**Hand-over after visit: tracked carrier with scissor lift**

The customer runs plant nurseries. Two people now carry crates across gravel, turf and paving, then lift them to benches and van floors. They want a battery-powered, radio-controlled tracked carrier with a scissor-lift deck, so that one person can do it.

**Load and deck**
- 200 kg, spread over a flat deck of at least 1,150 x 500 mm.
- Deck top no higher than 600 mm lowered and at least 1,100 mm raised, with the full lift inside 20 s.

**Getting about**
- No wider than 750 mm and no longer than 1,550 mm, for the gates and the van.
- No more than 300 kg empty; the van's ramps take no more.
- At least 2.5 km/h.
- Loaded and with the deck down, it must climb 15 degree yard ramps and turn on the spot on concrete.
- At least 50 mm clear under the hull.
- Mean ground pressure under 20 kPa loaded. No marks on paving.
- Three hours' work per charge.

**Safety and surroundings**
- The deck must not go up where the ground is more than 5 degrees off level, and the machine must not drive with it up.
- Loss of radio stops everything and holds the load.
- Emergency stop on the machine, at least 600 mm above the ground, as EN 60204-1 asks.
- Rain, mud and dust all year. No pressure washing.

**Business**
- 150 a year.
- Works cost aim: 6,500 euros, bought parts included.
- We are a welding and turning shop. There is no money for casting or moulding tools, and our tube and plate racks hold inch sizes.

**Design reasoning**

**What the numbers ask for**

I aim for 230 kg, but the parts add up to about 267 kg, so I work with 467 kg loaded, or 4,580 N. The hardest job for the tracks is turning on the spot on concrete. With friction of 0.8 and 945 mm of track on the ground, the scrubbing moment is 0.8 x 4,580 x 0.945 / 4 = 866 N m. With tracks 490 mm apart that is 1,770 N per track. At the sprocket's 86 mm cord radius it takes 152 N m, and rolling resistance brings it to an estimated 175 N m.

The lift's cylinder works hardest with the deck right down, where a scissor has least leverage. For the arms and guides, the bad case is the load on the hinged half.

**From under 600 mm to over 1,100 mm**

The deck may be long, so one scissor stage is enough. Arms with 1,150 mm between end pins swing from 6 to 44 degrees and raise the deck by 685 mm. Two stages of 575 mm arms would reach the same height. They need eight arms instead of four, and when closed they support a 1,300 mm deck over only 570 mm of its length.

The arms are 50.8 x 31.75 x 3 tube. With the load on the hinged half, each outer arm takes about 850 N at its upper end. Through the 32 mm centre hole that gives 850 x 572 / 5,100 = 95 MPa, which S235 carries.

I compare an electric screw with a hydraulic cylinder. The screw saves hoses. The cylinder gets overload relief and load holding from two cheap valves, and its pump can stand away from the linkage. I take the cylinder.

Its place decides its size. Load, deck and half the arms weigh 2,380 N. With the lower eye deep in the hull, at z 230, the closed deck rises 3.9 mm per millimetre of stroke, so the force is 9.3 kN, or an estimated 11 kN with friction. A 40 mm bore gives 12.5 kN at 100 bar. With the eye at the height of the arms' pivot, the force would be 30 kN and the pressure 240 bar, above the cylinder's 180 bar rating. The 25 mm rod, taken as a bare strut over the full 780 mm, buckles at 64 kN, against 13.8 kN at the relief valve.

With the load spread over the deck, the lower rollers pull upward, because the deck's hinge presses down on the other end of their arms. Each therefore runs under a 7.94 mm cap, which a slotted 6.35 mm web ties down to the base. I estimate 180 MPa at the slot's end with the load on the hinged half. The deck simply lies on the upper rollers, and two hooks on the inner arms catch it if it lifts. When closed, the outer arms land on polyurethane buffers with 5 mm of cylinder stroke left.

**Two drives between two tracks**

Rubber tracks 150 mm wide spare the paving and give 4,580 N / (2 x 0.15 x 0.945 m²) = 16 kPa. At 490 mm between centres they leave 340 mm between them. A motor with its brake is 195 mm long, so two in-line gearmotors cannot lie end to end across the hull. Size 063 worm reducers turn the corner, and the motors lie lengthwise side by side. They are also catalogue parts, which suits the cost aim.

The motor's 18 N m peak, through 20:1 at a starting efficiency of 0.6, gives 216 N m against the 175 needed. Rated torque is 100 N m. A 15 degree ramp takes 4,580 x sin 15 = 1,185 N, plus about 580 N of rolling resistance, or 76 N m a side. A worm of this ratio cannot be trusted to lock, so each motor has a 4 N m spring-applied brake. That is 80 N m at the sprocket, and the ramp needs 51.

Peak torque pulls the track with 2.5 kN. One 6205 bearing sits 46 mm from the track's centre line, and the shaft's inner end rides in the reducer. The bearing sees about 3.5 kN, under its 7.8 kN static rating. The 25 mm shaft reaches about 150 MPa in bending and torsion together at the keyway, hence 42CrMo4. Reducer and bearing housing centre in one 80 mm bore of a 12.7 mm cheek, and a square tube ties the two cheeks.

**Running gear without castings**

At this speed I leave out springs. Each track has three 150 mm road wheels and a 216 mm idler. Cast wheels would need patterns, so each wheel is a turned hub with two spun dishes welded on, its bearing seats bored after welding. All eight wheels share one hub.

In one direction of travel the pull passes round the idler, which then takes 2 x 2.5 = 5 kN. Its 20 mm axle sits in slots stiffened by a 4.76 mm cheek inside each wall. Two M10 draw bolts outside the walls tension the track. If they alone hold the axle against the pull, it sees 2.5 kN x 25 mm / 785 mm³ = 80 MPa.

The track frames are 3.42 mm folded channels, carried by two 50.8 mm square cross tubes. If the rear tube takes a whole side, it sees 2.3 kN x 109 mm / 8,300 mm³ = 30 MPa.

**How the shop makes it**

Nearly everything structural is S235, laser-cut, folded or sawn from the racks, then welded and powder coated. Bores that must line up are reamed after welding. The cylinder's lugs are reamed on their tubes at the bench, before those tubes go into their frames. The scissor's pivot pins and shafts are ground and run in steel-backed bushes lined with bronze and PTFE.

**Power, leads and hoses**

Three hours at an average of 800 W call for 2.4 kWh. Lead-acid at 35 Wh/kg would weigh 69 kg and take the machine to about 310 kg. A 23 kg lithium iron phosphate pack keeps it under 300. The drivers draw 40 A each and the pump 22 A, so with the converter the supply sees 105 A at most, behind a 125 A fuse. That is just over the pack's steady 100 A, but within its 150 A peak.

Control electronics sit in a gasketed box on rubber mounts, with keyed plugs. The long leads run along the hull's walls in P-clips, and none reaches the arms or deck. The pressure hose swings through a loop of at least 75 mm radius.

One proximity switch stops the pump near full height. Another lets the tracks run only with the deck down. It stands on a post 4 mm under the closed deck's loading end and sees steel up to 8 mm away, so it loses the deck after about 4 mm of lift. Under the outer arm's lower end it would let the tracks run over the first 110 mm, because that end moves only 17 mm along the base meanwhile. A tilt switch blocks the pump beyond 5 degrees at any height, from the lowest position up. The stop button cuts the contactor, sets the brakes and leaves the lowering valve shut; radio loss does the same.

The button's bracket is a folded post at the deck's hinged end, with the button at 620 mm. At the loading end a post would stand above the lowered deck, and a button below the deck sits at 385 mm, 215 mm short of the 600 asked. The post keeps 25 mm off the deck's end, to spare fingers. Its lead runs through a tube welded along the left base rail.

**Assembly and service**

Once the motor drivers are in, drives, cylinder, wheels and tracks go onto the welded chassis. Box, battery and pump then drop into the open hull, and the lift base bolts on above them. The scissor follows, and the deck slides in under its hooks. For service, two 12 mm pins drop in behind the lower rollers and block the deck, either right up or where the battery lifts out. They are stowed in the stop button's bracket.

**Check against the brief**

- Payload 200 kg: met by calculation for a static load; the guide's slot ends, at an estimated 180 of S235's 235 MPa, need a fatigue sum and are to be tested.
- Deck 1,300 x 600 mm, 535 mm lowered: met. Raised: met, 1,220 mm at full stroke, and the switch stops the pump just short of that.
- Lift time: met, 245 mm at 14 mm/s = 17.5 s.
- Width 676 mm over the idler axles, length 1,406 mm over the stop button: met.
- Mass: met on paper at about 267 kg, though above my own aim of 230 kg. To be weighed.
- Speed: met, 100 rpm x 540 mm = 3.2 km/h.
- 15 degree ramp: met by calculation. Turning on the spot: 216 against an estimated 175 N m, to be tested.
- Clearance: met, 66 mm under the hull's sides.
- Ground pressure: met, 16 kPa mean. Marks on paving: rubber tracks, to be tested. Black rubber can scuff concrete in a turn on the spot; if it does, the tracks need a non-marking compound.
- Three hours: to be tested. It holds if the average draw stays under 800 W and the pack gives its full 2.4 kWh, with nothing kept back for cold or ageing. The draw over a working day is to be worked out before release, and the pack enlarged if it falls short.
- Tilt and driving interlocks: provided, to be tested. The tracks stop after about 8 - 4 = 4 mm of lift, and the tilt switch blocks raising from the lowest position up.
- Radio loss: provided, to be tested.
- Emergency stop at 600 mm: met, 620 mm to the button's middle, on its post at the hinged end.
- Rain and mud: partly sealed electrics, gasketed box and drained hull; to be tested. Battery and its fuse, drive motors, pump motor, its relay, the lowering valve, proximity switches, isolator, charging socket and aerial have no sealing specified yet, and need it.
- Cost: not costed. Bought parts and shop hours at 150 a year must be priced against the 6,500 euros before release. Stock tube and plate, welded wheels, catalogue reducers and a single cylinder serve it.

Weak spots I accept: at peak pull I estimate 185 MPa in the drive cheek near the tie, and the sprocket toes by 0.3 degrees. The cheek's welds have yet to be checked for fatigue; if they fail, it must be thicker. A 1 kN side push moves the idler an estimated 1.4 mm. The closed arm passes the pump's motor by only 9 mm. One hazard stays open: a crate that hangs more than 25 mm over the deck's hinged end can come down on the stop button's post. The deck needs a raised stop along that end, which isn't in the model yet.

design.py (build123d, millimetres) builds the pieces and their assembly, and ends with product, the parts list, where each made piece names the folder of its shop programs. Its other words: bodies: what moves as one, the first standing still; joins: how the copies of a body hold; joints: a tree, each at 0 in the pose drawn; stops: copies that meet at the end of a range; loops: pins that close a linkage; couples: gears, screws, belts and cables; followers: pushed along until they touch; rolls: how it runs on the floor; cables: drawn only; order: each copy with the way it comes from, and how far; show: about six seconds of the product at work; along: threaded on before the wire is fixed; carries: the load of its use; yearly: how many are made in a year; spec: the ratings, loads, sizes and flows of such a product; drives: what moves each axis; tools: tool points with their payload; unit: two parts of one bought reducer or screw. Part 1 of 4:

FILE: design.py
"""Battery carrier on two rubber tracks, with one hydraulic scissor stage under a flat deck.

x runs along the tracks from the drive end, y across (left is +y), z up from the floor.
"""

import math

from build123d import *


SIDES = (-1, 1)  # right, left
LOW = (Align.CENTER, Align.CENTER, Align.MIN)
HIGH = (Align.CENTER, Align.CENTER, Align.MAX)

# Stock sheet and plate
T_BOX, T_PANEL, T_FOLD, T_FRAME = 1.52, 1.9, 3.04, 3.42
T_PLATE, T_WEB, T_LUG, T_FOOT, T_HEAVY = 4.76, 6.35, 7.94, 9.53, 12.7

# Stock tube: width, height, wall, corner radius
RAIL_TUBE = (31.75, 31.75, 3, 4)  # 30 x 30 in inch stock
ARM_TUBE = (31.75, 50.8, 3, 4)  # 30 x 50 in inch stock
DECK_TUBE = (38.1, 19.05, 1.6, 2.5)  # 40 x 20 in inch stock
RUNNER_TUBE = (*DECK_TUBE[:2], 2.4, 3)  # a thicker wall under the rollers
CROSS_TUBE = (50.8, 50.8, 3, 4)

# Fits and threads
LEAD = 0.5  # lead-in chamfer
RUN = 0.05  # running clearance, off the shaft
SLIP = 0.02  # sliding fit, off the shaft
PRESS = 0.04  # of a ground shank in a reamed bore
SEAT_FIT = 0.02  # a bearing's seat is so much under its outer ring, N7
JOURNAL_FIT = 0.01  # a turning shaft is so much over its bearing's bore, k5
CUT_PLAY = 0.3  # of a laser-cut hole round what passes through it
CLEAR = {3: 3.4, 4: 4.5, 5: 5.5, 6: 6.6, 8: 9, 10: 11}
PITCH = {3: 0.5, 4: 0.7, 5: 0.8, 6: 1, 8: 1.25, 10: 1.5, 16: 2}
TAP_DRILL = {3: 2.5, 4: 3.3, 5: 4.2, 6: 5, 8: 6.8, 10: 8.5, 16: 14}
END_THREAD, END_DEPTHS = 10, {10: (21, 26), 6: (14, 18)}  # tapped and drilled, in the ends of shafts and pins
END_WASHER = (10.5, 30, 2.5)  # ISO 7093 M10
CLIP_20 = (19, 1.2, 1.3, 2.6, 4)  # DIN 471: groove diameter, ring, groove width, ring width, lug
CLIP_52 = (55, 2, 2.15, 4.7, 6.7)  # DIN 472, likewise
SHIM_20 = (28, 20, 1)  # DIN 988: outside, bore, thickness
CLINCH = {4: (5.4, 7.9), 5: (6.4, 8.7)}  # self-clinching nuts: hole, body
BUSH_20 = (20, 23, 16.5, 30)  # bore, seat, length, flange
BUSH_12 = (12, 14, 12, 20)
WHEEL_BEARING = (20, 28.6, 47, 14)  # 6204: bore, inner ring, outside, width
DRIVE_BEARING = (25, 33.6, 52, 15)  # 6205

# Tracks, 150 x 60 x 46
TRACK_Y, TRACK_W, TRACK_PITCH, TRACK_LINKS = 245, 150, 60, 46
BELT, LUG_H, GUIDE_TOOTH_H = 10, 15, 22
TRACK_HOLE = (26, 18)
BELT_Z = LUG_H + BELT  # the wheels' running face

# Wheels
ROAD_D, ROAD_X0, ROAD_STEP = 150, 203, 340
ROAD_XS = [ROAD_X0 + k * ROAD_STEP for k in range(3)]
ROAD_Z = BELT_Z + ROAD_D / 2
IDLER_D = 216
IDLER_Z = BELT_Z + IDLER_D / 2
DISH_GAP, ROAD_DEPTH, IDLER_DEPTH, DISH_BEND = 48, 26, 22, 6
HUB_D, HUB_SEAT, HUB_L, HUB_BORE = 60, 56, 92, 41
HUB_FLOAT = 0.6  # one seat is so much deeper: its bearing stops on the spacer, and takes no end load
AXLE_D, AXLE_THREAD, AXLE_STUD, AXLE_DRAW = 20, 16, 26.5, 1.5  # each nut can draw so far before its washer meets the shoulder
AXLE_RELIEF = (13.2, 4.15)
AXLE_SOCKET, AXLE_SOCKET_HOLE = (8, 8), (8.1, 11)  # a key holds the axle while its nut is turned: across flats, deep
AXLE_BOSS = (34.925, 22)
SPACER = (25.4, 20.6)  # outside, bore; the axle nuts clamp them with 80 N m
IDLER_SPACER = (38.1, 20.5, 1.5)  # its flange bridges the slot: flange, bore, length of the nose
CARRIER_X, CARRIER_D, CARRIER_W, CARRIER_WAIST = 435, 75, 88, 26
CARRIER_GAP = 91  # between its lugs
CARRIER_THREAD = 6

# Drive
DRIVE_X, DRIVE_Z, REDUCER_Y = 87, 162, 80
SPROCKET_TEETH = 9
SPROCKET_R = SPROCKET_TEETH * TRACK_PITCH / math.tau - BELT / 2
TOOTH_H, TOOTH_BASE, TOOTH_TIP = 12, 22, 10
SPROCKET_BOLTS, SPROCKET_PCD, SPROCKET_SPIGOT = 6, 64, 45
WINDOW_R, WINDOW_W, WINDOW_ARC = 57, 20, 24
REDUCER_HALF, REDUCER_TOP, REDUCER_W, REDUCER_HUB = 72, 102, 103, 112  # size 063
WORM_Z, REDUCER_FLANGE, REDUCER_SPIGOT, REDUCER_PCD, REDUCER_TAPPED = 63, 95, 80, 95, 16
REDUCER_CORNER = 47  # the screws of its side covers
RATIO = 20
MOTOR_D, MOTOR_L, MOTOR_SQUARE, MOTOR_PCD, MOTOR_SPIGOT, MOTOR_FLANGE, MOTOR_SHAFT = 98, 150, 100, 115, 95, 10, 19  # 100 mm frame
BRAKE_COVER_L = 45
SHAFT_D, KEY, KEY_DEPTH, KEY_RISE = 25, (50, 8, 7), 4, 3.3  # DIN 6885 A
SHAFT_COLLAR, SHAFT_FLOAT = 31.75, 4  # the shaft floats in the reducer's bore, with its collar so far off
HOUSING_L, HOUSING_D, HOUSING_FLANGE, HOUSING_T, HOUSING_PILOT = 69, 66, 118, 10, 8
HOUSING_MOUTH, HOUSING_BORE, HOUSING_WINDOW = 7, 46, 14  # the windows clear the heads of the reducer's own screws
SPROCKET_HUB_L, SPROCKET_FLANGE, SPROCKET_FLANGE_T, SPROCKET_NOSE = 56, 84, 12, (31, 9)  # the keyway runs out through the nose

# Hull
HULL_IN = REDUCER_Y + REDUCER_W / 2
HULL_OUT, CHEEK_OUT = HULL_IN + T_PLATE, HULL_IN + T_HEAVY
BASE_Z = 300
HULL_TOP, HULL_LOW, HULL_BOTTOM, HULL_END = BASE_Z - T_HEAVY, 235, 66, 1130
NOSE_R, CHEEK_END, WALL_RISE_X = 60, 245, 700
FLOOR_Z, FLOOR_X0, FLOOR_X1 = 72, 170, 1124
FLOOR_TOP = FLOOR_Z + T_FOLD
DRIVE_TIE_X, CROSS_XS, CROSS_Z = 190, (410, 705), 138
CROSS_LOW, CROSS_TOP = (CROSS_Z + s * CROSS_TUBE[1] / 2 for s in SIDES)
PAD_XS, PAD_L, PAD_W, PAD_BOLTS, PAD_BOLT_Y = (185, 750, 1010), 100, 40, 70, 151
FOOT_W = 32

# Track frames
FRAME_W, FRAME_TOP, FRAME_BOTTOM, FRAME_BEND = 120, 186, 80, 4
FRAME_X0, FRAME_X1, FRAME_OPEN_X, FRAME_EAR, FRAME_STEP = 193, 1180, 1000, 26, 8  # beside the idler the walls end under the bend
FRAME_IN = FRAME_W - 2 * T_FRAME
SLOT_H, LOW_SLOT, HIGH_SLOT, SHORT_SLOT = 13, (135, 116), (185, 160), (55, 1023)  # length, z; length, x
ROAD_AXLE_BODY, IDLER_AXLE_BODY = FRAME_W + AXLE_DRAW, FRAME_W + 2 * (T_LUG - AXLE_DRAW)  # the journals pass right through both walls

# Each idler's fork: a cheek inside each wall, and a web across the channel between them
FORK_X0, FORK_WEB_X, FORK_LAND, FORK_SLOT = 966, 980, 5, AXLE_D + 1  # the land takes the weld round each cheek
FORK_LOW, FORK_TOP, FORK_IN = FRAME_BOTTOM + FORK_LAND, FRAME_TOP - FRAME_STEP - FORK_LAND, FRAME_IN - 2 * T_PLATE
FORK_WEB_H = FRAME_TOP - T_FRAME - FORK_LOW

# Two draw bolts to each idler, outside the frame's walls
TENSION_BACK, TENSION_ON = 38, 12
TENSION_SCREW, TENSION_EYE, TENSION_TAIL, TENSION_PLATE = (10, 80), 20, 18, (22, 50)
TENSION_Y = (FRAME_W + TENSION_SCREW[0]) / 2 + CUT_PLAY

# Lift base
LENGTH, BASE_W = 1300, 400
RAIL = RAIL_TUBE[0]
BASE_TOP, BASE_IN = BASE_Z + RAIL, BASE_W / 2 - RAIL
GUIDE_X0, GUIDE_SLOT = 500, (600, 1282, 25)
ROLLER_D, ROLLER_W, ROLLER_PLAY = 60, 20, 1.2
GUIDE_H, GUIDE_L = ROLLER_D + ROLLER_PLAY, LENGTH - T_FOLD - GUIDE_X0  # the rollers pull up on the caps, and have their play below
LOCK_XS, LOCK_HOLE = (955, 1134), 12.2  # pins behind the rollers block the deck for service: right up, and where the battery lifts out
LOCK_D, LOCK_GRIP, LOCK_TIP, LOCK_BALL, LOCK_SHOULDER, LOCK_TAB, LOCK_RING = 12, 80, 12.5, (5, 0.9), (17, 3), (6, 11, 3.4), (32, 2.3)
REST_X, REST_Y, REST_PAD, REST_STUD = 657, BASE_IN - ARM_TUBE[1] / 2, (40, 20), (8, 23)  # the closed scissor lands under its centre pins
STOP_X, STOP_Y, STOP_Z, STOP_BRACKET = -67, 120, 620, (LOCK_GRIP - 0.5, 20, 315)  # at the hinged end; wide, and above and below the button
STOP_GAP, STOP_FOOT = 25, (27, 30)  # off the deck's end, to spare fingers; the cheeks reach so far over the first tie, and are so high there
LOCK_STOWED = [(-45, 324), (-45, 352)]  # x, z in the bracket's cheeks
LEAD_TUBE_L, LEAD_TUBE_Y = 1200, (BASE_W + DECK_TUBE[0]) / 2  # for the stop button's lead, outside the left rail

# Scissor
ARM_HALF, ARM_END, ARM_CLIP = 575, 28, 15
ARM_ANGLE, ARM_CLOSED = 28.5, 6
PIVOT_X, PIVOT_Z = 85, BASE_TOP + ROLLER_PLAY + ROLLER_D / 2
INNER_Y, OUTER_Y = 98, 135
BOSS_D, BOSS_L, BOSS_HOLE = 31.75, 35, 32
PIN_D, BUSH_SEAT = BUSH_20[:2]
BUSH_FLANGE, END_PLAY = (BUSH_SEAT - PIN_D) / 2, 0.5
LOWER_SLEEVE_L, UPPER_SLEEVE_L, SLIDER_TUBE_L = 2 * INNER_Y + BOSS_L, 2 * OUTER_Y + BOSS_L, 329
LOWER_LUG_Y, UPPER_LUG_Y = (length / 2 + BUSH_FLANGE + END_PLAY for length in (LOWER_SLEEVE_L, UPPER_SLEEVE_L))
LUG_R, PIVOT_LUG_X1 = 22, 120
PIN_HEAD = (30, 4)
STUB_SHANK, STUB_COLLAR, STUB_L, ROLLER_GAP = BOSS_L, 2, 29, 0.1  # the shank ends flush, so that its bolt bears on it
ROLLER_AT = STUB_COLLAR + ROLLER_GAP + BUSH_FLANGE
STUB_GROOVE = ROLLER_AT + ROLLER_W + ROLLER_GAP + SHIM_20[2]
LOWER_ROLLER_Y = (SLIDER_TUBE_L + ROLLER_W) / 2 + 2 * BUSH_FLANGE + ROLLER_GAP
SLIDER_SHAFT_L = 2 * (LOWER_ROLLER_Y + ROLLER_GAP) + ROLLER_W
SPAN = 2 * ARM_HALF * math.cos(math.radians(ARM_ANGLE))
RISE = 2 * ARM_HALF * math.sin(math.radians(ARM_ANGLE))

# Deck
DECK_W, RUNNER_Y, DECK_CROSS_XS = 600, 62, (520, 780)
DECK_Z = PIVOT_Z + RISE + ROLLER_D / 2
DECK_TOP = DECK_Z + DECK_TUBE[1] + T_FOLD
DECK_IN = DECK_W / 2 - DECK_TUBE[0]
LEDGE_X0, LEDGE_X1, LEDGE_W, LEDGE_Z = 875, 1260, 20, 1  # a hook on each inner arm reaches over a ledge, and keeps the deck on its rollers
HOOK_R, HOOK_W, HOOK_TOP, HOOK_REACH, HOOK_BEND, HOOK_UPRIGHT = 24, 20, 46, 32, 5, 25  # it stands upright with the arms at this angle

# Cylinder, 40/25
EYE_X, EYE_Z = 455, 230  # lower eye
ROD_EYE, BEAM_AT = (850, 30), 915  # along and above the inner arms
CYL_BORE, CYL_ROD, CYL_TUBE, CYL_CLOSED, CYL_STROKE = 40, 25, 50, 530, 250  # 5 mm of stroke are left when the scissor has landed
CYL_EYE, CYL_EYE_W, CYL_NECK, CYL_BASE, CYL_PISTON = 40, 25, 24, 18, 32
CYL_PORTS, PORT_TOP, PORT_THREAD = (50, 430), 35, (13.2, 1.337)  # G 1/4
ELBOW_H, ELBOW_REACH, ELBOW_TURN = 16, 24, 100  # the lower elbow points so far round from the barrel
HOSE_NUT, HOSE_FERRULE, HOSE_SEAT = (19, 18), (20, 30), 9  # DN6, with G 1/4 swivel nuts
CLEVIS_GAP = CYL_EYE_W + 1
CLEVIS_W = CLEVIS_GAP + 2 * T_LUG
CLEVIS_PIN_L, CLEVIS_FLANGE_T = 44, 5
KEEPER, KEEPER_AT = 5, (0, 16.5)  # one screw through each pin's flange keeps it in, and from turning in its lugs

# Power unit
PUMP_X, PUMP_L, PUMP_Y0, PUMP_Y1, PUMP_TOP = 425, 80, 30, 108, 325
PUMP_Z = HULL_LOW + T_LUG
PUMP_BOLTS, PUMP_FOOT = [(-28, 120), (28, 120)], 8
PUMP_MOTOR, PUMP_MOTOR_AT = (76, 105), (-7, 35)  # diameter, length; x from the block's middle, y: 9 clear of the closed inner arm
TANK = (84, 115, 76)  # diameter, length, y
TIE_BOLTS, TIE_SEAT, PUMP_FLANGE = [(0, s * 32) for s in SIDES], 90, 10
TANK_SCREWS, TANK_ADAPTER, TANK_FLANGE = [(a * 35, b * 35) for a in SIDES for b in SIDES], 10, 4

# Electrics
BATTERY, BATTERY_X, BATTERY_FOOT = (300, 220, 210), 905, 3
BATTERY_BOLTS = [(a * 160, b * 85) for a in SIDES for b in SIDES]
POST_Y, POST_Z = 70, 130
DRIVER, DRIVER_X, DRIVER_Y, DRIVER_TAPPED = (150, 90, 46), 600, 72, 12  # in the open bay, with their sockets facing the motors
DRIVER_BOLTS = [(a * 62, b * 32) for a in SIDES for b in SIDES]
PLUG_SEAT, PLUG_Z, PHASE_PLUG, SIGNAL_PLUG, BOX_PLUG = 12, 22, (26, 34, 70), (20, 26, 55), (20, 26, 36)  # thread, outside, length
PLUG_OUTLET, DRIVER_SOCKETS = (24, 30), [(22, PHASE_PLUG[0]), (-22, SIGNAL_PLUG[0])]  # an angled plug's outlet: along, down; y, thread
DRIVER_GLANDS, DRIVER_GLAND_H = [(-60, 25, 20), (50, 0, 14)], 14  # supply, and commands with the brake: x, y, diameter
BOX, BOX_X, BOX_FLANGE, MOUNT, MOUNT_STUD = (118, 190, 72), 669, 17, 20, 8
BOX_Z = CROSS_TOP + T_FOOT + MOUNT
MOUNT_XS, MOUNT_Y, BOX_ARM = (-30, 44), 62, (100, 25)
MOUNT_PLACES = [(x, s * MOUNT_Y) for x in MOUNT_XS for s in SIDES]
LID_PLACES = [(a * 40, b * 105) for a in SIDES for b in SIDES]
GASKET, GASKET_SQUEEZED, LID_SKIRT, LID_SPACER = 7, 5, 14, (8, 4.3)  # the spacers stop the lid at 29% of squeeze
SOCKET_YS, SOCKET_Z, SOCKET_DEEP, SOCKET_COLLAR = [36 * k for k in range(-2, 3)], 30, 16, 3  # right driver, left driver, rear loom, valve, sensors
POWER_BOLTS, CONTACTOR, CONTACTOR_BASE, CONTACTOR_AT = 50, (80, 38, 62), 34, (1098, 30)
BUS_BLOCK, BUS_AT = (100, 60, 42), (518, 195)  # on the right wall, with its fuses under a lid on top
CONVERTER, CONVERTER_Z, TILT_SWITCH, TILT_Y = (74, 24, 44), 44, (62, 20, 16), -80
RECEIVER, RECEIVER_AT = (46, 26, 14), (-10, 43)
BOARD, BOARD_CORNER, BOARD_X, BOARD_Z = (90, 110, 1.6), 2, 8, 10
BOARD_HOLES = [(a * 40, b * 50) for a in SIDES for b in SIDES]
BOARD_EDGE, FRONT_PLUGS, REAR_PLUGS = BOARD[0] / 2 - 6.5, (-35, -12, 15, 36), (-36, -12)  # right driver, left driver, valve, sensors; key and stop, tilt switch
SIDE_PLUGS = [(s * 15, -48) for s in SIDES]  # receiver, contactor
PANEL, PANEL_Z, PANEL_WINDOW = (236, 150), 195, (196, 118)
PANEL_BOLTS = [(a * 108, b * 65) for a in SIDES for b in SIDES]
SWITCH_THREAD = 22
PANEL_PARTS = {"key": (75, -35), "aerial": (-65, 37), "isolator": (-15, 10), "charge": (-45, -37), "stop lead": (45, 37)}
SENSOR, SENSOR_Z, SENSOR_BRACKET, SENSOR_BOLTS = (50, 18, 10), 316.5, (56, 48), (-18, -4)  # the left outer arm's end passes 3 to 5 above
SENSOR_POST, SENSOR_GAP = (56, 27, 14), 4  # wide, reach over the last tie, and to its sensor's middle; the closed deck lies so far above that sensor
HEAVY_LEAD, LIGHT_LEAD = 10, 5

# Rubber-lined P-clips for the heavy and the light leads
LARGE_D = 10  # diameter of the cable, pipe or hose that it holds
LARGE_W = 12  # width of the steel band
LARGE_T = 0.8  # thickness of the band
LARGE_LINER = 1.5  # thickness of the rubber under the band
LARGE_BEND = 1.5  # inner radius of the upper leg's bend
LARGE_HOLE = 5.3  # screw hole
LARGE_HX = 13  # from the bundle's axis to the screw
LARGE_END = 19  # from the bundle's axis to the legs' end
LARGE_RUN = 5.34  # straight rubber on the lower leg
LARGE_ARC = 285  # how far the rubber goes round the loop
LARGE_WIDE = 14.4  # width over the rubber
SMALL_D = 5  # diameter of the cable, pipe or hose that it holds
SMALL_W = 12  # width of the steel band
SMALL_T = 0.8  # thickness of the band
SMALL_LINER = 1.5  # thickness of the rubber under the band
SMALL_BEND = 1.5  # inner radius of the upper leg's bend
SMALL_HOLE = 5.3  # screw hole
SMALL_HX = 11.5  # from the bundle's axis to the screw
SMALL_END = 17.5  # from the bundle's axis to the legs' end
SMALL_RUN = 3.62  # straight rubber on the lower leg
SMALL_ARC = 272  # how far the rubber goes round the loop
SMALL_WIDE = 14.4  # width over the rubber
CLIP_WALL, CLIP_LEGS = LARGE_T + LARGE_LINER, 2 * LARGE_T + 0.2
LOW_WAY, HIGH_WAY = 98, FLOOR_TOP + POST_Z  # the two rows of leads along the walls
CLIP_XS, CLIP_ZS, RISER_CLIP = (800, 1030), [z + LARGE_HX for z in (LOW_WAY, HIGH_WAY)], (462, 210)
CLIP_HOLES = [(x, z) for x in CLIP_XS for z in CLIP_ZS] + [RISER_CLIP]


def rod_eye(angle):
    """x and z of the rod's eye with the arms at that angle."""
    a = math.radians(angle)
    return PIVOT_X + ROD_EYE[0] * math.cos(a) - ROD_EYE[1] * math.sin(a), PIVOT_Z + ROD_EYE[0] * math.sin(a) + ROD_EYE[1] * math.cos(a)


def cylinder_length(angle):
    return math.dist((EYE_X, EYE_Z), rod_eye(angle))


def solve(rising, value, low, high):
    """Where a rising function reaches that value."""
    for _ in range(50):
        middle = (low + high) / 2
        low, high = (middle, high) if rising(middle) < value else (low, middle)
    return middle


def track_runs(idler_x):
    """The cord line round sprocket, first road wheel and idler: centre, radius, the angles at which it meets and leaves each, and the straight that follows."""
    wheels = [(DRIVE_X, DRIVE_Z, SPROCKET_R + BELT / 2), (ROAD_X0, ROAD_Z, (ROAD_D + BELT) / 2), (idler_x, IDLER_Z, (IDLER_D + BELT) / 2)]
    leaves, straights = [], []
    for (x0, z0, r0), (x1, z1, r1) in zip(wheels, wheels[1:] + wheels[:1]):
        apart = math.hypot(x1 - x0, z1 - z0)
        leaves.append(math.atan2(z1 - z0, x1 - x0) - math.acos((r0 - r1) / apart))
        straights.append(math.sqrt(apart**2 - (r0 - r1) ** 2))
    meets = [leaves[k - 1] % math.tau for k in range(3)]
    return [(*wheel, meet, meet + (leave - meet) % math.tau, straight) for wheel, meet, leave, straight in zip(wheels, meets, leaves, straights)]


def track_length(idler_x):
    return sum(r * (leave - meet) + straight for _, _, r, meet, leave, straight in track_runs(idler_x))


IDLER_X = solve(track_length, TRACK_LINKS * TRACK_PITCH, 1000, 1300)
IDLER_SLOT_X = IDLER_X + (TENSION_ON - TENSION_BACK) / 2
CARRIER_Z = DRIVE_Z + SPROCKET_R + (IDLER_Z + IDLER_D / 2 - DRIVE_Z - SPROCKET_R) * (CARRIER_X - DRIVE_X) / (IDLER_X - DRIVE_X) - CARRIER_D / 2
CYL_LANDED, CYL_LENGTH = cylinder_length(ARM_CLOSED), cylinder_length(ARM_ANGLE)
CYL_ANGLE = math.degrees(math.atan2(rod_eye(ARM_ANGLE)[1] - EYE_Z, rod_eye(ARM_ANGLE)[0] - EYE_X))
ARM_OPEN = solve(cylinder_length, CYL_CLOSED + CYL_STROKE, ARM_CLOSED, 60)
SENSOR_X = round(PIVOT_X + 2 * ARM_HALF * math.cos(math.radians(ARM_OPEN))) - 12
HUB_Y = CHEEK_OUT + HOUSING_L - HOUSING_MOUTH  # where the bearing ends and the sprocket's hub begins
SPROCKET_SEAT = TRACK_Y - T_HEAVY / 2 - HUB_Y
SHAFT_Y0 = REDUCER_Y - REDUCER_HUB / 2 + SHAFT_FLOAT
SHAFT_L = HUB_Y + SPROCKET_HUB_L - END_PLAY - SHAFT_Y0
COLLAR_AT = (REDUCER_HUB, HUB_Y - DRIVE_BEARING[3] - SHAFT_Y0)  # from and to, along the shaft
KEY_AT = (REDUCER_Y - SHAFT_Y0, HUB_Y + SPROCKET_HUB_L / 2 - 1 - SHAFT_Y0)
CLOSED = math.radians(ARM_CLOSED)
REST_H = PIVOT_Z + 2 * ARM_HALF * math.sin(CLOSED) - (REST_X - PIVOT_X) * math.tan(CLOSED) - (ARM_TUBE[1] / 2 + REST_PAD[1] + T_LUG) / math.cos(CLOSED) - BASE_Z
SENSOR_POST_TOP = PIVOT_Z + 2 * ARM_HALF * math.sin(CLOSED) + ROLLER_D / 2 - SENSOR_GAP - SENSOR[2]
POST_SENSOR_X = LENGTH - RAIL + SENSOR_POST[2]


def ring_of(count, diameter, first=0):
    return [(diameter / 2 * math.cos(a), diameter / 2 * math.sin(a)) for a in (math.radians(first + 360 * k / count) for k in range(count))]


REDUCER_HOLES, MOTOR_BOLTS, HUB_BOLTS = ring_of(8, REDUCER_PCD), ring_of(4, MOTOR_PCD, 45), ring_of(SPROCKET_BOLTS, SPROCKET_PCD, 30)
REDUCER_SCREWS, REDUCER_BOLTS = REDUCER_HOLES[::4], REDUCER_HOLES[1::2]  # two hold the reducer by itself, four more go through the bearing housing


# ---------------------------------------------------------------- features that many pieces share


def turned(*profile):
    """A body of revolution about z, through (diameter, z) points."""
    with BuildPart() as body:
        with BuildSketch(Plane.XZ):
            Polygon(*[(d / 2, z) for d, z in profile], align=None)
        revolve(axis=Axis.Z)
    return body.part


def end_hole(z, way, d=END_THREAD):
    """Profile points of the tapped hole in a shaft's end, from the axis to the mouth; way points into the shaft."""
    core, (tapped, drilled) = TAP_DRILL[d], END_DEPTHS[d]
    return [(0, z + way * (drilled + 0.3 * core)), (core, z + way * drilled), (core, z + way * tapped), (d, z + way * tapped), (d, z)]


def tapped_shaft(d, length, screw=END_THREAD):
    """A plain shaft from z = 0, tapped in both ends."""
    return turned(*end_hole(0, 1, screw), (d - 2 * LEAD, 0), (d, LEAD), (d, length - LEAD), (d - 2 * LEAD, length), *end_hole(length, -1, screw)[::-1])


def sleeve(outside, bore, length):
    with BuildPart() as ring:
        with BuildSketch():
            Circle(outside / 2)
            Circle(bore / 2, mode=Mode.SUBTRACT)
        extrude(amount=length)
    return ring.part


def tube(section, length, mitred=False):
    """Rectangular tube along x, about its middle. Mitred, its +y side is the short one."""
    w, h, wall, r = section
    with BuildPart() as bar:
        with BuildSketch(Plane.YZ):
            RectangleRounded(w, h, r)
            RectangleRounded(w - 2 * wall, h - 2 * wall, r - wall, mode=Mode.SUBTRACT)
        extrude(amount=length / 2, both=True)
        if mitred:
            with BuildSketch():
                Polygon((-length / 2 - 1, -w / 2 - 1), (length / 2 + 1, -w / 2 - 1), (length / 2 - w - 1, w / 2 + 1), (-length / 2 + w + 1, w / 2 + 1), align=None)
            extrude(amount=h, both=True, mode=Mode.INTERSECT)
    return bar.part


def folded(points, thickness, radius):
    """Section of a folded sheet in the xy plane: points run along its outer face, with the metal on their left."""
    corners = [Vector(*p) for p in points]
    ways = [(b - a).normalized() for a, b in zip(corners, corners[1:])]
    lefts = [Vector(-w.Y, w.X) * thickness for w in ways]
    inner = [p + a + b for p, a, b in zip(corners, [Vector()] + lefts, lefts + [Vector()])]
    with BuildSketch() as section:
        Polygon(*[(p.X, p.Y) for p in corners + inner[::-1]], align=None)
        for k in range(1, len(corners) - 1):
            turns_left = ways[k - 1].cross(ways[k]).Z > 0
            for corner, outside in ((corners[k], turns_left), (inner[k], not turns_left)):
                fillet(section.vertices().sort_by_distance(corner)[0], radius + thickness * outside)
    return section.sketch


def lug_outline(*feet):
    """An eye of LUG_R about the origin, with straight flanks down to the first and last of these points, which run anticlockwise."""
    touch = [math.atan2(y, x) + way * math.acos(LUG_R / math.hypot(x, y)) for (x, y), way in ((feet[0], -1), (feet[-1], 1))]
    first, last = [(LUG_R * math.cos(a), LUG_R * math.sin(a)) for a in touch]
    with BuildSketch() as outline:
        with BuildLine():
            Polyline(first, *feet, last)
            CenterArc((0, 0), LUG_R, math.degrees(touch[1]), math.degrees((touch[0] - touch[1]) % math.tau))
        make_face()
        Circle(PIN_D / 2, mode=Mode.SUBTRACT)
    return outline.sketch


def plate(size, thickness, holes=(), diameter=0, corner=3):
    with BuildPart() as flat:
        with BuildSketch():
            RectangleRounded(*size, corner) if corner else Rectangle(*size)
            if holes:
                with Locations(*holes):
                    Circle(diameter / 2, mode=Mode.SUBTRACT)
        extrude(amount=thickness)
    return flat.part


# ---------------------------------------------------------------- chassis


def make_drive_cheek():
    """Carries reducer and bearing housing in one bore, and takes the track's pull to the drive tie."""
    post0, post1 = PAD_XS[0] - PAD_L / 2, PAD_XS[0] + PAD_L / 2
    with BuildPart() as cheek:
        with BuildSketch() as outline:
            with BuildLine():
                CenterArc((DRIVE_X, DRIVE_Z), NOSE_R, 90, 180)
                Polyline((DRIVE_X, DRIVE_Z - NOSE_R), (post0 - 10, DRIVE_Z - NOSE_R), (FLOOR_X0 - 6, HULL_BOTTOM), (CHEEK_END, HULL_BOTTOM), (CHEEK_END, HULL_LOW),
                         (post1, HULL_TOP), (post0, HULL_TOP), (post0 - 10, DRIVE_Z + NOSE_R), (DRIVE_X, DRIVE_Z + NOSE_R))
            make_face()
            fillet(outline.vertices().filter_by_position(Axis.X, post0 - 11, FLOOR_X0).filter_by_position(Axis.Y, 0, HULL_LOW), 12)
            with Locations((DRIVE_X, DRIVE_Z)):
                Circle(REDUCER_SPIGOT / 2, mode=Mode.SUBTRACT)  # H7
                with Locations(*REDUCER_SCREWS, *REDUCER_BOLTS):
                    Circle(CLEAR[8] / 2, mode=Mode.SUBTRACT)
        extrude(amount=T_HEAVY)
    return cheek.part


def make_drive_tie():
    return tube(CROSS_TUBE, 2 * HULL_IN)


def cross_tube_window():
    with BuildSketch() as window:
        RectangleRounded(CROSS_TUBE[0] + CUT_PLAY, CROSS_TUBE[1] + CUT_PLAY, CROSS_TUBE[3])
    return window.sketch


BUS_HOLES = [(BUS_AT[0] + s * POWER_BOLTS / 2, BUS_AT[1]) for s in SIDES]


def make_hull_side():
    with BuildPart() as side:
        with BuildSketch() as outline:
            Polygon((CHEEK_END, HULL_BOTTOM), (HULL_END, HULL_BOTTOM), (HULL_END, HULL_TOP), (WALL_RISE_X, HULL_TOP), (WALL_RISE_X - 10, HULL_LOW), (CHEEK_END, HULL_LOW), align=None)
            fillet(outline.vertices().filter_by_position(Axis.X, CHEEK_END + 1, HULL_END).filter_by_position(Axis.Y, 0, HULL_LOW + 1), 8)
            with Locations(*[(x, CROSS_Z) for x in CROSS_XS]):
                add(cross_tube_window(), mode=Mode.SUBTRACT)
            for places, diameter in ((CLIP_HOLES, 5), (BUS_HOLES, CLEAR[5])):
                with Locations(*places):
                    Circle(diameter / 2, mode=Mode.SUBTRACT)
        extrude(amount=T_PLATE)
    return side.part


DRIVER_HOLES = [(DRIVER_X + x, s * DRIVER_Y + y) for s in SIDES for x, y in DRIVER_BOLTS]
CONTACTOR_HOLES = [(CONTACTOR_AT[0], CONTACTOR_AT[1] + s * POWER_BOLTS / 2) for s in SIDES]
BATTERY_HOLES = [(BATTERY_X + x, y) for x, y in BATTERY_BOLTS]
DRAIN_HOLES, DRAIN_D = [(200, 0), (455, 0), (705, 0), (1090, -50)], 12


def make_hull_floor():
    with BuildPart() as floor:
        with BuildSketch(Plane.XZ):
            add(folded([(FLOOR_X0, CROSS_LOW), (FLOOR_X0, FLOOR_Z), (FLOOR_X1, FLOOR_Z), (FLOOR_X1, HULL_TOP)], T_FOLD, T_FOLD))
        extrude(amount=HULL_IN, both=True)
        with BuildSketch(Plane.XY.offset(FLOOR_Z)):
            for places, diameter in ((DRIVER_HOLES + CONTACTOR_HOLES, CLEAR[5]), (BATTERY_HOLES, CLEAR[8]), (DRAIN_HOLES, DRAIN_D)):
                with Locations(*places):
                    Circle(diameter / 2)
        extrude(amount=T_FOLD, mode=Mode.SUBTRACT)
        with BuildSketch(Plane.YZ.offset(FLOOR_X1)):
            with Locations((0, PANEL_Z)):
                RectangleRounded(*PANEL_WINDOW, 8)
                with Locations(*PANEL_BOLTS):
                    Circle(CLINCH[5][0] / 2)
        extrude(amount=-T_FOLD, mode=Mode.SUBTRACT)
    return floor.part


def make_cross_tube():
    """Passes through each track frame's inner wall and butts on its outer wall."""
    return tube(CROSS_TUBE, 2 * TRACK_Y + FRAME_IN)


def frame_wall():
    """One wall of a track frame, in x and z, up to the top of the channel."""
    with BuildSketch() as wall:
        Polygon((ROAD_X0 - FRAME_EAR, ROAD_Z), (ROAD_X0, FRAME_BOTTOM), (FRAME_X1, FRAME_BOTTOM), (FRAME_X1, FRAME_TOP - FRAME_STEP), (FRAME_OPEN_X, FRAME_TOP - FRAME_STEP),
                (FRAME_OPEN_X, FRAME_TOP), (FRAME_X0, FRAME_TOP), (FRAME_X0, FRAME_TOP - 22), align=None)
        fillet(wall.vertices().group_by(Axis.X)[-1], 10)
        with Locations(*[(x, ROAD_Z) for x in ROAD_XS]):
            Circle(FRAME_EAR + 1)
            Circle((AXLE_D + CUT_PLAY) / 2, mode=Mode.SUBTRACT)
        with Locations((IDLER_SLOT_X, IDLER_Z)):
            SlotCenterToCenter(TENSION_ON + TENSION_BACK, AXLE_D + CUT_PLAY, mode=Mode.SUBTRACT)
    return wall.sketch


CARRIER_WINDOW = (CARRIER_D, CARRIER_GAP - 1)


def make_track_frame():
    """The right one: its outer wall, with the long slots, is at -y."""
    half = FRAME_W / 2
    with BuildPart() as frame:
        with BuildSketch(Plane.YZ):
            add(folded([(half, 0), (half, FRAME_TOP), (-half, FRAME_TOP), (-half, 0)], T_FRAME, FRAME_BEND))
        extrude(amount=FRAME_X1)
        with BuildSketch(Plane.XZ):
            add(frame_wall())
        extrude(amount=FRAME_W, both=True, mode=Mode.INTERSECT)
        with BuildSketch(Plane.XZ.offset(half)):
            with Locations(*[(x + ROAD_STEP / 2, LOW_SLOT[1]) for x in ROAD_XS[:2]]):
                SlotOverall(LOW_SLOT[0], SLOT_H)
            with Locations(*[(x, HIGH_SLOT[1]) for x in ROAD_XS[1:]]):
                SlotOverall(HIGH_SLOT[0], SLOT_H)
            with Locations((SHORT_SLOT[1], LOW_SLOT[1])):
                SlotOverall(SHORT_SLOT[0], SLOT_H)
        extrude(amount=-T_FRAME, mode=Mode.SUBTRACT)
        with BuildSketch(Plane.XZ.offset(-half)):
            with Locations(*[(x, CROSS_Z) for x in CROSS_XS]):
                add(cross_tube_window())
        extrude(amount=T_FRAME, mode=Mode.SUBTRACT)
        with BuildSketch(Plane.XY.offset(FRAME_TOP)):  # the carrier roller dips through the top
            with Locations((CARRIER_X, 0)):
                RectangleRounded(*CARRIER_WINDOW, 3)
        extrude(amount=-T_FRAME, mode=Mode.SUBTRACT)
    return frame.part


def make_left_track_frame():
    right = make_track_frame()
    with BuildPart() as frame:
        mirror(right, about=Plane.XZ)
    return frame.part


def make_fork_cheek():  # in x and z; its slots lie behind those of the wall
    with BuildPart() as cheek:
        with BuildSketch():
            with Locations((FORK_X0, FORK_LOW)):
                RectangleRounded(FRAME_X1 - FORK_X0, FORK_TOP - FORK_LOW, FORK_LAND, align=(Align.MIN, Align.MIN))
            with Locations((IDLER_SLOT_X, IDLER_Z)):
                SlotCenterToCenter(TENSION_ON + TENSION_BACK, FORK_SLOT, mode=Mode.SUBTRACT)
            with Locations((SHORT_SLOT[1], LOW_SLOT[1])):
                SlotOverall(SHORT_SLOT[0], SLOT_H, mode=Mode.SUBTRACT)
        extrude(amount=T_PLATE)
    return cheek.part


def make_fork_web():
    return plate((FORK_IN, FORK_WEB_H), T_PLATE)


def make_axle_boss():  # welded to the inner wall; a road wheel's axle screws in up to its shoulder
    outside, length = AXLE_BOSS
    return turned((AXLE_THREAD, 0), (outside, 0), (outside, length), (AXLE_THREAD, length))


def make_tension_plate():
    return plate(TENSION_PLATE, T_FOOT, [(0, 0)], CLEAR[TENSION_SCREW[0]])


BOX_ARM_X = sum(MOUNT_XS) / 2
BOX_ARM_HOLES = [(x - BOX_ARM_X, 0) for x in MOUNT_XS]


def make_box_arm():
    return plate(BOX_ARM, T_FOOT, BOX_ARM_HOLES, 6)


def make_carrier_lug():
    foot = FRAME_TOP - CARRIER_Z
    with BuildPart() as lug:
        with BuildSketch() as outline:
            Polygon((-30, foot), (30, foot), (12, 15), (-12, 15), align=None)
            fillet(outline.vertices().group_by(Axis.Y)[-1], 8)
            Circle(CLEAR[CARRIER_THREAD] / 2, mode=Mode.SUBTRACT)
        extrude(amount=T_PLATE)
    return lug.part


PAD_HOLES = [(s * PAD_BOLTS / 2, PAD_BOLT_Y - BASE_IN + PAD_W / 2) for s in SIDES]


def make_mount_pad():
    return plate((PAD_L, PAD_W), T_HEAVY, PAD_HOLES, 10)


def make_barrel_lug():
    x, z, half = CROSS_XS[0] - EYE_X, CROSS_Z - EYE_Z, CROSS_TUBE[0] / 2
    with BuildPart() as lug:
        with BuildSketch():
            add(lug_outline((x - half + 5, z + half + 10), (x - half + 5, z + half), (x + half, z + half), (x + half, z - half + 5), (x + half + 14, z - half + 5)))
            with Locations(KEEPER_AT):
                Circle(KEEPER / 2, mode=Mode.SUBTRACT)
        extrude(amount=T_LUG)
    return lug.part


SHELF_Y0, SHELF_BEND = PUMP_Y0 + 2, 10


def make_pump_shelf():
    with BuildPart() as shelf:
        with BuildSketch(Plane.YZ):
            add(folded([(HULL_OUT + 6, PUMP_Z), (SHELF_Y0, PUMP_Z), (SHELF_Y0, CROSS_TOP)], T_LUG, SHELF_BEND))
        extrude(amount=PUMP_L / 2, both=True)
        with Locations(*[(x, y, PUMP_Z) for x, y in PUMP_BOLTS]):
            Hole(8 / 2, T_LUG)
    return shelf.part


# ---------------------------------------------------------------- running gear


def make_wheel_hub():
    end, step, seat, bore = HUB_L / 2, DISH_GAP / 2, HUB_L / 2 - WHEEL_BEARING[3], WHEEL_BEARING[2] - SEAT_FIT
    half = [(bore, end - LEAD), (bore + 2 * LEAD, end), (HUB_SEAT - 2 * LEAD, end), (HUB_SEAT, end - LEAD), (HUB_SEAT, step), (HUB_D, step)]
    return turned((HUB_BORE, seat - HUB_FLOAT), (bore, seat - HUB_FLOAT), *half, *[(d, -z) for d, z in half[::-1]], (bore, -seat), (HUB_BORE, -seat))


def dish(diameter, depth):
    with BuildPart() as cup:
        with BuildSketch(Plane.XZ):
            add(folded([((HUB_SEAT + CUT_PLAY) / 2, 0), (diameter / 2, 0), (diameter / 2, depth)], T_FRAME, DISH_BEND))
        revolve(axis=Axis.Z)
    return cup.part


def make_road_dish():
    return dish(ROAD_D, ROAD_DEPTH)


def make_idler_dish():
    return dish(IDLER_D, IDLER_DEPTH)


def axle(journal):
    """Threaded at both ends, about the middle of its journal; the end at +z is the outer one."""
    end, body, (relief, width), d = journal / 2 + AXLE_STUD, journal / 2, AXLE_RELIEF, AXLE_D - SLIP
    half = [(AXLE_THREAD - 3, end), (AXLE_THREAD, end - 1.5), (AXLE_THREAD, body + width), (relief, body + width), (relief, body), (d - 2 * LEAD, body), (d, body - LEAD)]
    hole, deep = AXLE_SOCKET_HOLE
    with BuildPart() as pin:
        add(turned((0, end - deep - 0.3 * hole), (hole, end - deep), (hole, end), *half, *[(d, -z) for d, z in half[::-1]], (0, -end)))
        with BuildSketch(Plane.XY.offset(end)):
            RegularPolygon(AXLE_SOCKET[0] / 2, 6, major_radius=False)
        extrude(amount=-AXLE_SOCKET[1], mode=Mode.SUBTRACT)
    return pin.part


def make_wheel_axle():
    return axle(ROAD_AXLE_BODY)


def make_idler_axle():
    return axle(IDLER_AXLE_BODY)


def make_bearing_spacer():
    return sleeve(*SPACER, HUB_L - 2 * WHEEL_BEARING[3])


def make_road_spacer():
    return sleeve(*SPACER, (FRAME_IN - HUB_L) / 2)


def make_idler_spacer():  # its nose bears on the bearing's inner ring, and its flange on the fork's cheek
    (flange, bore, nose), end = IDLER_SPACER, (FORK_IN - HUB_L) / 2
    return turned((bore, 0), (SPACER[0], 0), (SPACER[0], nose), (flange, nose), (flange, end - 2 * LEAD), (flange - 4 * LEAD, end), (bore, end))


def make_tension_eye():  # lies under the axle's washer; its draw bolt is welded to its flat tail
    with BuildPart() as eye:
        with BuildSketch() as outline:
            with BuildLine():
                CenterArc((0, 0), TENSION_EYE, 90, 180)
                Polyline((0, -TENSION_EYE), (TENSION_TAIL, -TENSION_EYE), (TENSION_TAIL, TENSION_EYE), (0, TENSION_EYE))
            make_face()
            fillet(outline.vertices().group_by(Axis.X)[-1], 8)
            Circle((AXLE_D + CUT_PLAY) / 2, mode=Mode.SUBTRACT)
        extrude(amount=T_LUG)
    return eye.part


def make_carrier_roller():
    end, step, bore = CARRIER_W / 2, DISH_GAP / 2, BUSH_12[1]
    half = [(bore, end - LEAD), (bore + 2 * LEAD, end), (CARRIER_D - 2, end), (CARRIER_D, end - 1), (CARRIER_D, step), (CARRIER_WAIST, step)]
    return turned(*half, *[(d, -z) for d, z in half[::-1]])


def make_carrier_axle():
    return tapped_shaft(BUSH_12[0] - RUN, CARRIER_GAP, CARRIER_THREAD)


# ---------------------------------------------------------------- drive


def make_sprocket():
    root, tip = SPROCKET_R, SPROCKET_R + TOOTH_H
    with BuildPart() as wheel:
        with BuildSketch() as outline:
            Circle(root)
            with PolarLocations(0, SPROCKET_TEETH, 180):
                Polygon((root - 3, -TOOTH_BASE / 2), (tip, -TOOTH_TIP / 2), (tip, TOOTH_TIP / 2), (root - 3, TOOTH_BASE / 2), align=None)
            fillet([v for v in outline.vertices() if math.hypot(v.X, v.Y) > tip - 1], 3)
            Circle((SPROCKET_SPIGOT + CUT_PLAY) / 2, mode=Mode.SUBTRACT)
            with Locations(*HUB_BOLTS):
                Circle(CLEAR[8] / 2, mode=Mode.SUBTRACT)
            for k in range(SPROCKET_BOLTS):
                SlotArc(Edge.make_circle(WINDOW_R, start_angle=-WINDOW_ARC / 2, end_angle=WINDOW_ARC / 2).rotate(Axis.Z, 360 * k / SPROCKET_BOLTS), WINDOW_W, mode=Mode.SUBTRACT)
        extrude(amount=T_HEAVY)
    return wheel.part


def make_sprocket_hub():
    (nose, nose_l), end, back, d = SPROCKET_NOSE, SPROCKET_HUB_L, SPROCKET_SEAT - SPROCKET_FLANGE_T, SPROCKET_SPIGOT
    with BuildPart() as hub:
        add(turned((SHAFT_D, LEAD), (SHAFT_D + 2 * LEAD, 0), (nose, 0), (nose, nose_l), (d, nose_l), (d, back), (SPROCKET_FLANGE - 2 * LEAD, back), (SPROCKET_FLANGE, back + LEAD),
                   (SPROCKET_FLANGE, SPROCKET_SEAT - LEAD), (SPROCKET_FLANGE - 2 * LEAD, SPROCKET_SEAT), (d, SPROCKET_SEAT), (d, end - 1), (d - 2, end), (SHAFT_D + 2 * LEAD, end), (SHAFT_D, end - LEAD)))
        with Locations(*[(x, y, SPROCKET_SEAT) for x, y in HUB_BOLTS]):
            Hole(8 / 2, SPROCKET_FLANGE_T)
        Box(SHAFT_D / 2 + KEY_RISE, KEY[1], end, align=(Align.MIN, Align.CENTER, Align.MIN), mode=Mode.SUBTRACT)  # DIN 6885 keyway
    return hub.part


def make_drive_shaft():  # the reducer carries its inner end, and one bearing beside the sprocket locates it
    d, journal, (near, far) = SHAFT_D - SLIP, SHAFT_D + JOURNAL_FIT, COLLAR_AT
    with BuildPart() as shaft:
        add(turned((0, 0), (d - 4 * LEAD, 0), (d, 2 * LEAD), (d, near), (SHAFT_COLLAR, near), (SHAFT_COLLAR, far), (journal, far), (journal, far + DRIVE_BEARING[3]), (d, far + DRIVE_BEARING[3]),
                   (d, SHAFT_L - LEAD), (d - 2 * LEAD, SHAFT_L), *end_hole(SHAFT_L, -1)[::-1]))
        with BuildSketch(Plane.YZ.offset(SHAFT_D / 2 - KEY_DEPTH)):
            with Locations(*[(0, z) for z in KEY_AT]):
                SlotOverall(KEY[0], KEY[1], rotation=90)
        extrude(amount=KEY_DEPTH, mode=Mode.SUBTRACT)
    return shaft.part


def make_bearing_housing():
    bore, end, pilot, spigot, (groove, _, width, *_) = DRIVE_BEARING[2] - SEAT_FIT, HOUSING_L, -HOUSING_PILOT, REDUCER_SPIGOT - SLIP, CLIP_52
    face = end - HOUSING_MOUTH
    with BuildPart() as housing:
        add(turned((HOUSING_BORE, pilot), (spigot - 4 * LEAD, pilot), (spigot, pilot + 2 * LEAD), (spigot, 0), (HOUSING_FLANGE, 0), (HOUSING_FLANGE, HOUSING_T - 1), (HOUSING_FLANGE - 2, HOUSING_T),
                   (HOUSING_D, HOUSING_T), (HOUSING_D, end - 1), (HOUSING_D - 2, end), (bore + 2 * LEAD, end), (bore, end - LEAD), (bore, face + CLIP_52[1]), (groove, face + CLIP_52[1]),
                   (groove, face + CLIP_52[1] - width), (bore, face + CLIP_52[1] - width), (bore, face - DRIVE_BEARING[3]), (HOUSING_BORE, face - DRIVE_BEARING[3])))
        with BuildSketch():
            for places, diameter in ((REDUCER_BOLTS, CLEAR[8]), (REDUCER_SCREWS, HOUSING_WINDOW)):
                with Locations(*places):
                    Circle(diameter / 2)
        extrude(amount=HOUSING_T, mode=Mode.SUBTRACT)
    return housing.part


# ---------------------------------------------------------------- lift base


def make_base_rail():
    with BuildPart() as rail:
        add(tube(RAIL_TUBE, LENGTH))
        with Locations(*[(x - LENGTH / 2, 0, RAIL / 2) for x in LOCK_XS]):
            Hole(LOCK_HOLE / 2, RAIL / 2)
    return rail.part


def make_base_tie():
    return tube(RAIL_TUBE, 2 * BASE_IN)


def make_roller_guide():
    """The slotted web, in x and z, standing on y = 0."""
    x0, x1, height = GUIDE_SLOT
    with BuildPart() as guide:
        with BuildSketch():
            with Locations((GUIDE_X0, 0)):
                Rectangle(GUIDE_L, GUIDE_H, align=(Align.MIN, Align.MIN))
            with Locations(((x0 + x1) / 2, PIVOT_Z - BASE_TOP)):
                SlotOverall(x1 - x0, height, mode=Mode.SUBTRACT)
        extrude(amount=T_WEB)
    return guide.part


GUIDE_MIDDLE = GUIDE_X0 + GUIDE_L / 2


def make_guide_cap():
    """Holds the roller down over the whole length of the slot."""
    return plate((GUIDE_L, RAIL), T_LUG, [(x - GUIDE_MIDDLE, 0) for x in LOCK_XS], LOCK_HOLE, corner=0)


def make_guide_end():
    return plate((RAIL, GUIDE_H + T_LUG), T_FOLD)


def make_rest_post():  # along x, its top sawn to the slope of the closed arm
    half, fall = ARM_TUBE[0], ARM_TUBE[0] * math.tan(CLOSED)
    with BuildPart() as post:
        add(tube(ARM_TUBE, 4 * REST_H))
        with BuildSketch():
            Polygon((0, -half), (REST_H + fall, -half), (REST_H - fall, half), (0, half), align=None)
        extrude(amount=ARM_TUBE[1], both=True, mode=Mode.INTERSECT)
    return post.part


def make_rest_cap():
    return plate((REST_PAD[0], ARM_TUBE[1]), T_LUG, [(0, 0)], REST_STUD[0])


def make_lead_tube():
    return tube(DECK_TUBE, LEAD_TUBE_L)


def make_stop_bracket():  # about the button, with its face on z = 0; the cheeks sit on the base's first tie and hold the lock pins
    (wide, above, below), (over, high), tie_top = STOP_BRACKET, STOP_FOOT, BASE_TOP - STOP_Z
    deep = over - STOP_X
    with BuildPart() as bracket:
        with BuildSketch(Plane.XZ.offset(-above)):
            add(folded([(wide / 2, -deep), (wide / 2, 0), (-wide / 2, 0), (-wide / 2, -deep)], T_FOLD, T_FOLD))
        extrude(amount=above + below)
        with Locations((0, tie_top, STOP_X)):  # room for the tie
            Box(2 * wide, below, deep, align=(Align.CENTER, Align.MAX, Align.MAX), mode=Mode.SUBTRACT)
        with Locations((0, tie_top + high, STOP_X + STOP_GAP)):  # and for the deck's end
            Box(2 * wide, above + below, deep, align=(Align.CENTER, Align.MIN, Align.MAX), mode=Mode.SUBTRACT)
        with Locations(*[Location((0, z - STOP_Z, STOP_X - x), (0, 90, 0)) for x, z in LOCK_STOWED]):
            Cylinder((LOCK_HOLE + CUT_PLAY) / 2, 2 * wide, mode=Mode.SUBTRACT)
        Hole((SWITCH_THREAD + CUT_PLAY) / 2, T_FOLD)  # 22 mm panel hole
    return bracket.part


FOOT_HOLES = [(s * PAD_BOLTS / 2, PAD_BOLT_Y - BASE_IN + FOOT_W / 2) for s in SIDES]


def make_base_foot():
    return plate((PAD_L, FOOT_W), T_FOOT, FOOT_HOLES, CLEAR[10])


def make_base_lug():
    """Straddles the second tie and butts on the first."""
    top, low, half, back = BASE_TOP - PIVOT_Z, BASE_Z + 5 - PIVOT_Z, RAIL / 2 + 0.1, PIVOT_LUG_X1 - PIVOT_X
    with BuildPart() as lug:
        with BuildSketch():
            add(lug_outline((RAIL - PIVOT_X, top - 3), (RAIL - PIVOT_X, low), (-half, low), (-half, top), (half, top), (half, low), (back, low), (back, top)))
        extrude(amount=T_LUG)
    return lug.part


SENSOR_HOLES = [(x, OUTER_Y - BASE_IN + SENSOR_BRACKET[1] / 2) for x in SENSOR_BOLTS]


def make_sensor_bracket():
    return plate(SENSOR_BRACKET, T_PLATE, SENSOR_HOLES, 4)


POST_SENSOR_HOLES = [(SENSOR_POST[2], -u) for u in SENSOR_BOLTS]


def make_sensor_post():
    """Stands against the last tie's inner face, x = 0, and its top, z = 0, reaches under the deck's end."""
    wide, reach, _ = SENSOR_POST
    with BuildPart() as post:
        with BuildSketch(Plane.XZ):
            add(folded([(reach, 0), (-T_PLATE, 0), (-T_PLATE, BASE_Z + 5 - SENSOR_POST_TOP)], T_PLATE, T_PLATE))
        extrude(amount=wide / 2, both=True)
        with Locations(*[(x, y, 0) for x, y in POST_SENSOR_HOLES]):
            Hole(4 / 2, T_PLATE)
    return post.part


# ---------------------------------------------------------------- scissor

ARM_L = 2 * (ARM_HALF + ARM_END)


def make_arm():
    with BuildPart() as arm:
        add(tube(ARM_TUBE, ARM_L))
        with BuildSketch(Plane.XZ) as side:
            Rectangle(ARM_L, ARM_TUBE[1])
            chamfer(side.vertices(), ARM_CLIP)
            with GridLocations(ARM_HALF, 0, 3, 1):
                Circle(BOSS_HOLE / 2, mode=Mode.SUBTRACT)
        extrude(amount=ARM_TUBE[0], both=True, mode=Mode.INTERSECT)
    return arm.part


BOSS_BORE, SEAT_DEPTH = BOSS_D - 2 * 4.8, 36  # the tube as bought, and how deep its ends are reamed

def cross_sleeve(length):
    end = length / 2
    half = [(BOSS_BORE, end - SEAT_DEPTH), (BUSH_SEAT, end - SEAT_DEPTH), (BUSH_SEAT, end - LEAD), (BUSH_SEAT + 2 * LEAD, end), (BOSS_D, end)]
    return turned(*half, *[(d, -z) for d, z in half[::-1]])


def make_lower_sleeve():
    return cross_sleeve(LOWER_SLEEVE_L)


def make_upper_sleeve():
    return cross_sleeve(UPPER_SLEEVE_L)


def make_slider_tube():
    return cross_sleeve(SLIDER_TUBE_L)


def make_arm_boss():
    half = [(BUSH_SEAT, BOSS_L / 2 - LEAD), (BUSH_SEAT + 2 * LEAD, BOSS_L / 2), (BOSS_D, BOSS_L / 2)]
    return turned(*half, *[(d, -z) for d, z in half[::-1]])


def make_lift_beam():
    return tube(ARM_TUBE, 2 * INNER_Y - ARM_TUBE[0])


def make_rod_lug():
    x, z, along, high = BEAM_AT - ROD_EYE[0], -ROD_EYE[1], ARM_TUBE[1] / 2, ARM_TUBE[0] / 2
    with BuildPart() as lug:
        with BuildSketch():
            add(lug_outline((x - along - 14, z - high + 4), (x - along, z - high + 4), (x - along, z + high), (x + along - 5, z + high), (x + along - 5, z + high + 10)))
            with Locations(KEEPER_AT):
                Circle(KEEPER / 2, mode=Mode.SUBTRACT)
        extrude(amount=T_LUG)
    return lug.part


def make_lower_shaft():
    return tapped_shaft(PIN_D - RUN, 2 * (LOWER_LUG_Y + T_LUG))


def make_upper_shaft():
    return tapped_shaft(PIN_D - RUN, 2 * (UPPER_LUG_Y + T_LUG))


def make_slider_shaft():  # carries both lower rollers; it goes in through the guide's slot
    return tapped_shaft(PIN_D - RUN, SLIDER_SHAFT_L)


CENTRE_PIN_L = OUTER_Y - INNER_Y + BOSS_L + BUSH_FLANGE + END_PLAY


def make_centre_pin():
    """Pressed into the outer arm's boss up to its head; the inner arm turns on its journal."""
    (head, high), shank, d, end = PIN_HEAD, BUSH_SEAT + PRESS, PIN_D - RUN, -CENTRE_PIN_L
    return turned(*end_hole(end, 1), (d - 2 * LEAD, end), (d, end + LEAD), (d, -BOSS_L), (shank - 2 * LEAD, -BOSS_L), (shank, LEAD - BOSS_L), (shank, 0), (head, 0), (head, high - 1), (head - 2, high), (0, high))


def make_roller_stub():
    shank, d, end, (groove, _, width, *_) = BUSH_SEAT + PRESS, PIN_D - RUN, -STUB_SHANK, CLIP_20
    return turned(*end_hole(end, 1), (shank - 2 * LEAD, end), (shank, end + LEAD), (shank, 0), (PIN_HEAD[0], 0), (PIN_HEAD[0], STUB_COLLAR), (d, STUB_COLLAR),
                  (d, STUB_GROOVE), (groove, STUB_GROOVE), (groove, STUB_GROOVE + width), (d, STUB_GROOVE + width), (d, STUB_L - LEAD), (d - 2 * LEAD, STUB_L), (0, STUB_L))


def make_slider_roller():
    half = [(BUSH_SEAT, ROLLER_W / 2 - LEAD), (BUSH_SEAT + 2 * LEAD, ROLLER_W / 2), (ROLLER_D - 2, ROLLER_W / 2), (ROLLER_D, ROLLER_W / 2 - 1)]
    return turned(*half, *[(d, -z) for d, z in half[::-1]])


def make_deck_hook():  # a ring round the arm's boss, with a finger folded to +z
    neck = HOOK_TOP - HOOK_BEND - T_PLATE - 4
    with BuildPart() as hook:
        with BuildSketch(Plane.YZ):
            add(folded([(-HOOK_R, 0), (HOOK_TOP, 0), (HOOK_TOP, HOOK_REACH)], T_PLATE, HOOK_BEND))
        extrude(amount=HOOK_R, both=True)
        with BuildSketch():
            with BuildLine():
                ring = CenterArc((0, 0), HOOK_R, 150, 240)
                Polyline(ring @ 1, (HOOK_W / 2, neck), (HOOK_W / 2, HOOK_TOP), (-HOOK_W / 2, HOOK_TOP), (-HOOK_W / 2, neck), ring @ 0)
            make_face()
            Circle((BOSS_D + CUT_PLAY) / 2, mode=Mode.SUBTRACT)
        extrude(amount=HOOK_REACH, mode=Mode.INTERSECT)
    return hook.part


def make_clevis_pin():
    flange, high, d, end = 2 * LUG_R, CLEVIS_FLANGE_T, PIN_D - RUN, -CLEVIS_PIN_L
    with BuildPart() as pin:
        add(turned((0, end), (d - 3, end), (d, end + 1.5), (d, 0), (flange, 0), (flange, high - LEAD), (flange - 2 * LEAD, high), (0, high)))
        with Locations((*KEEPER_AT, high)):
            Hole(CLEAR[KEEPER] / 2, high)
    return pin.part


# ---------------------------------------------------------------- deck


def make_deck_side():
    return tube(DECK_TUBE, LENGTH, mitred=True)


def make_deck_end():
    return tube(DECK_TUBE, DECK_W, mitred=True)


def make_deck_runner():
    return tube(RUNNER_TUBE, LENGTH - 2 * DECK_TUBE[0])


def make_deck_ledge():
    return plate((LEDGE_X1 - LEDGE_X0, LEDGE_W), T_FOLD)


def make_deck_rib():
    return tube(DECK_TUBE, DECK_IN - RUNNER_Y - DECK_TUBE[0] / 2)


def make_deck_link():
    return tube(DECK_TUBE, 2 * RUNNER_Y - DECK_TUBE[0])


def make_deck_sheet():
    return plate((LENGTH - 4, DECK_W - 4), T_FOLD)


def make_deck_lug():
    """Hangs under the deck's end and its first rib."""
    top, front, back = ROLLER_D / 2, DECK_TUBE[0] - 12 - PIVOT_X, PIVOT_LUG_X1 - PIVOT_X
    with BuildPart() as lug:
        with BuildSketch():
            add(lug_outline((back, top - 25), (back, top), (front, top), (front, top - 6)))
        extrude(amount=T_LUG)
    return lug.part


# ---------------------------------------------------------------- electrical box and panel

TILT_HOLES = [(BOARD_X + s * POWER_BOLTS / 2, TILT_Y) for s in SIDES]
STANDOFF_PLACES = [(BOARD_X + x, y) for x, y in BOARD_HOLES]
STANDOFF_D, BOX_CORNER = 4.2, 2 * T_BOX + 0.5
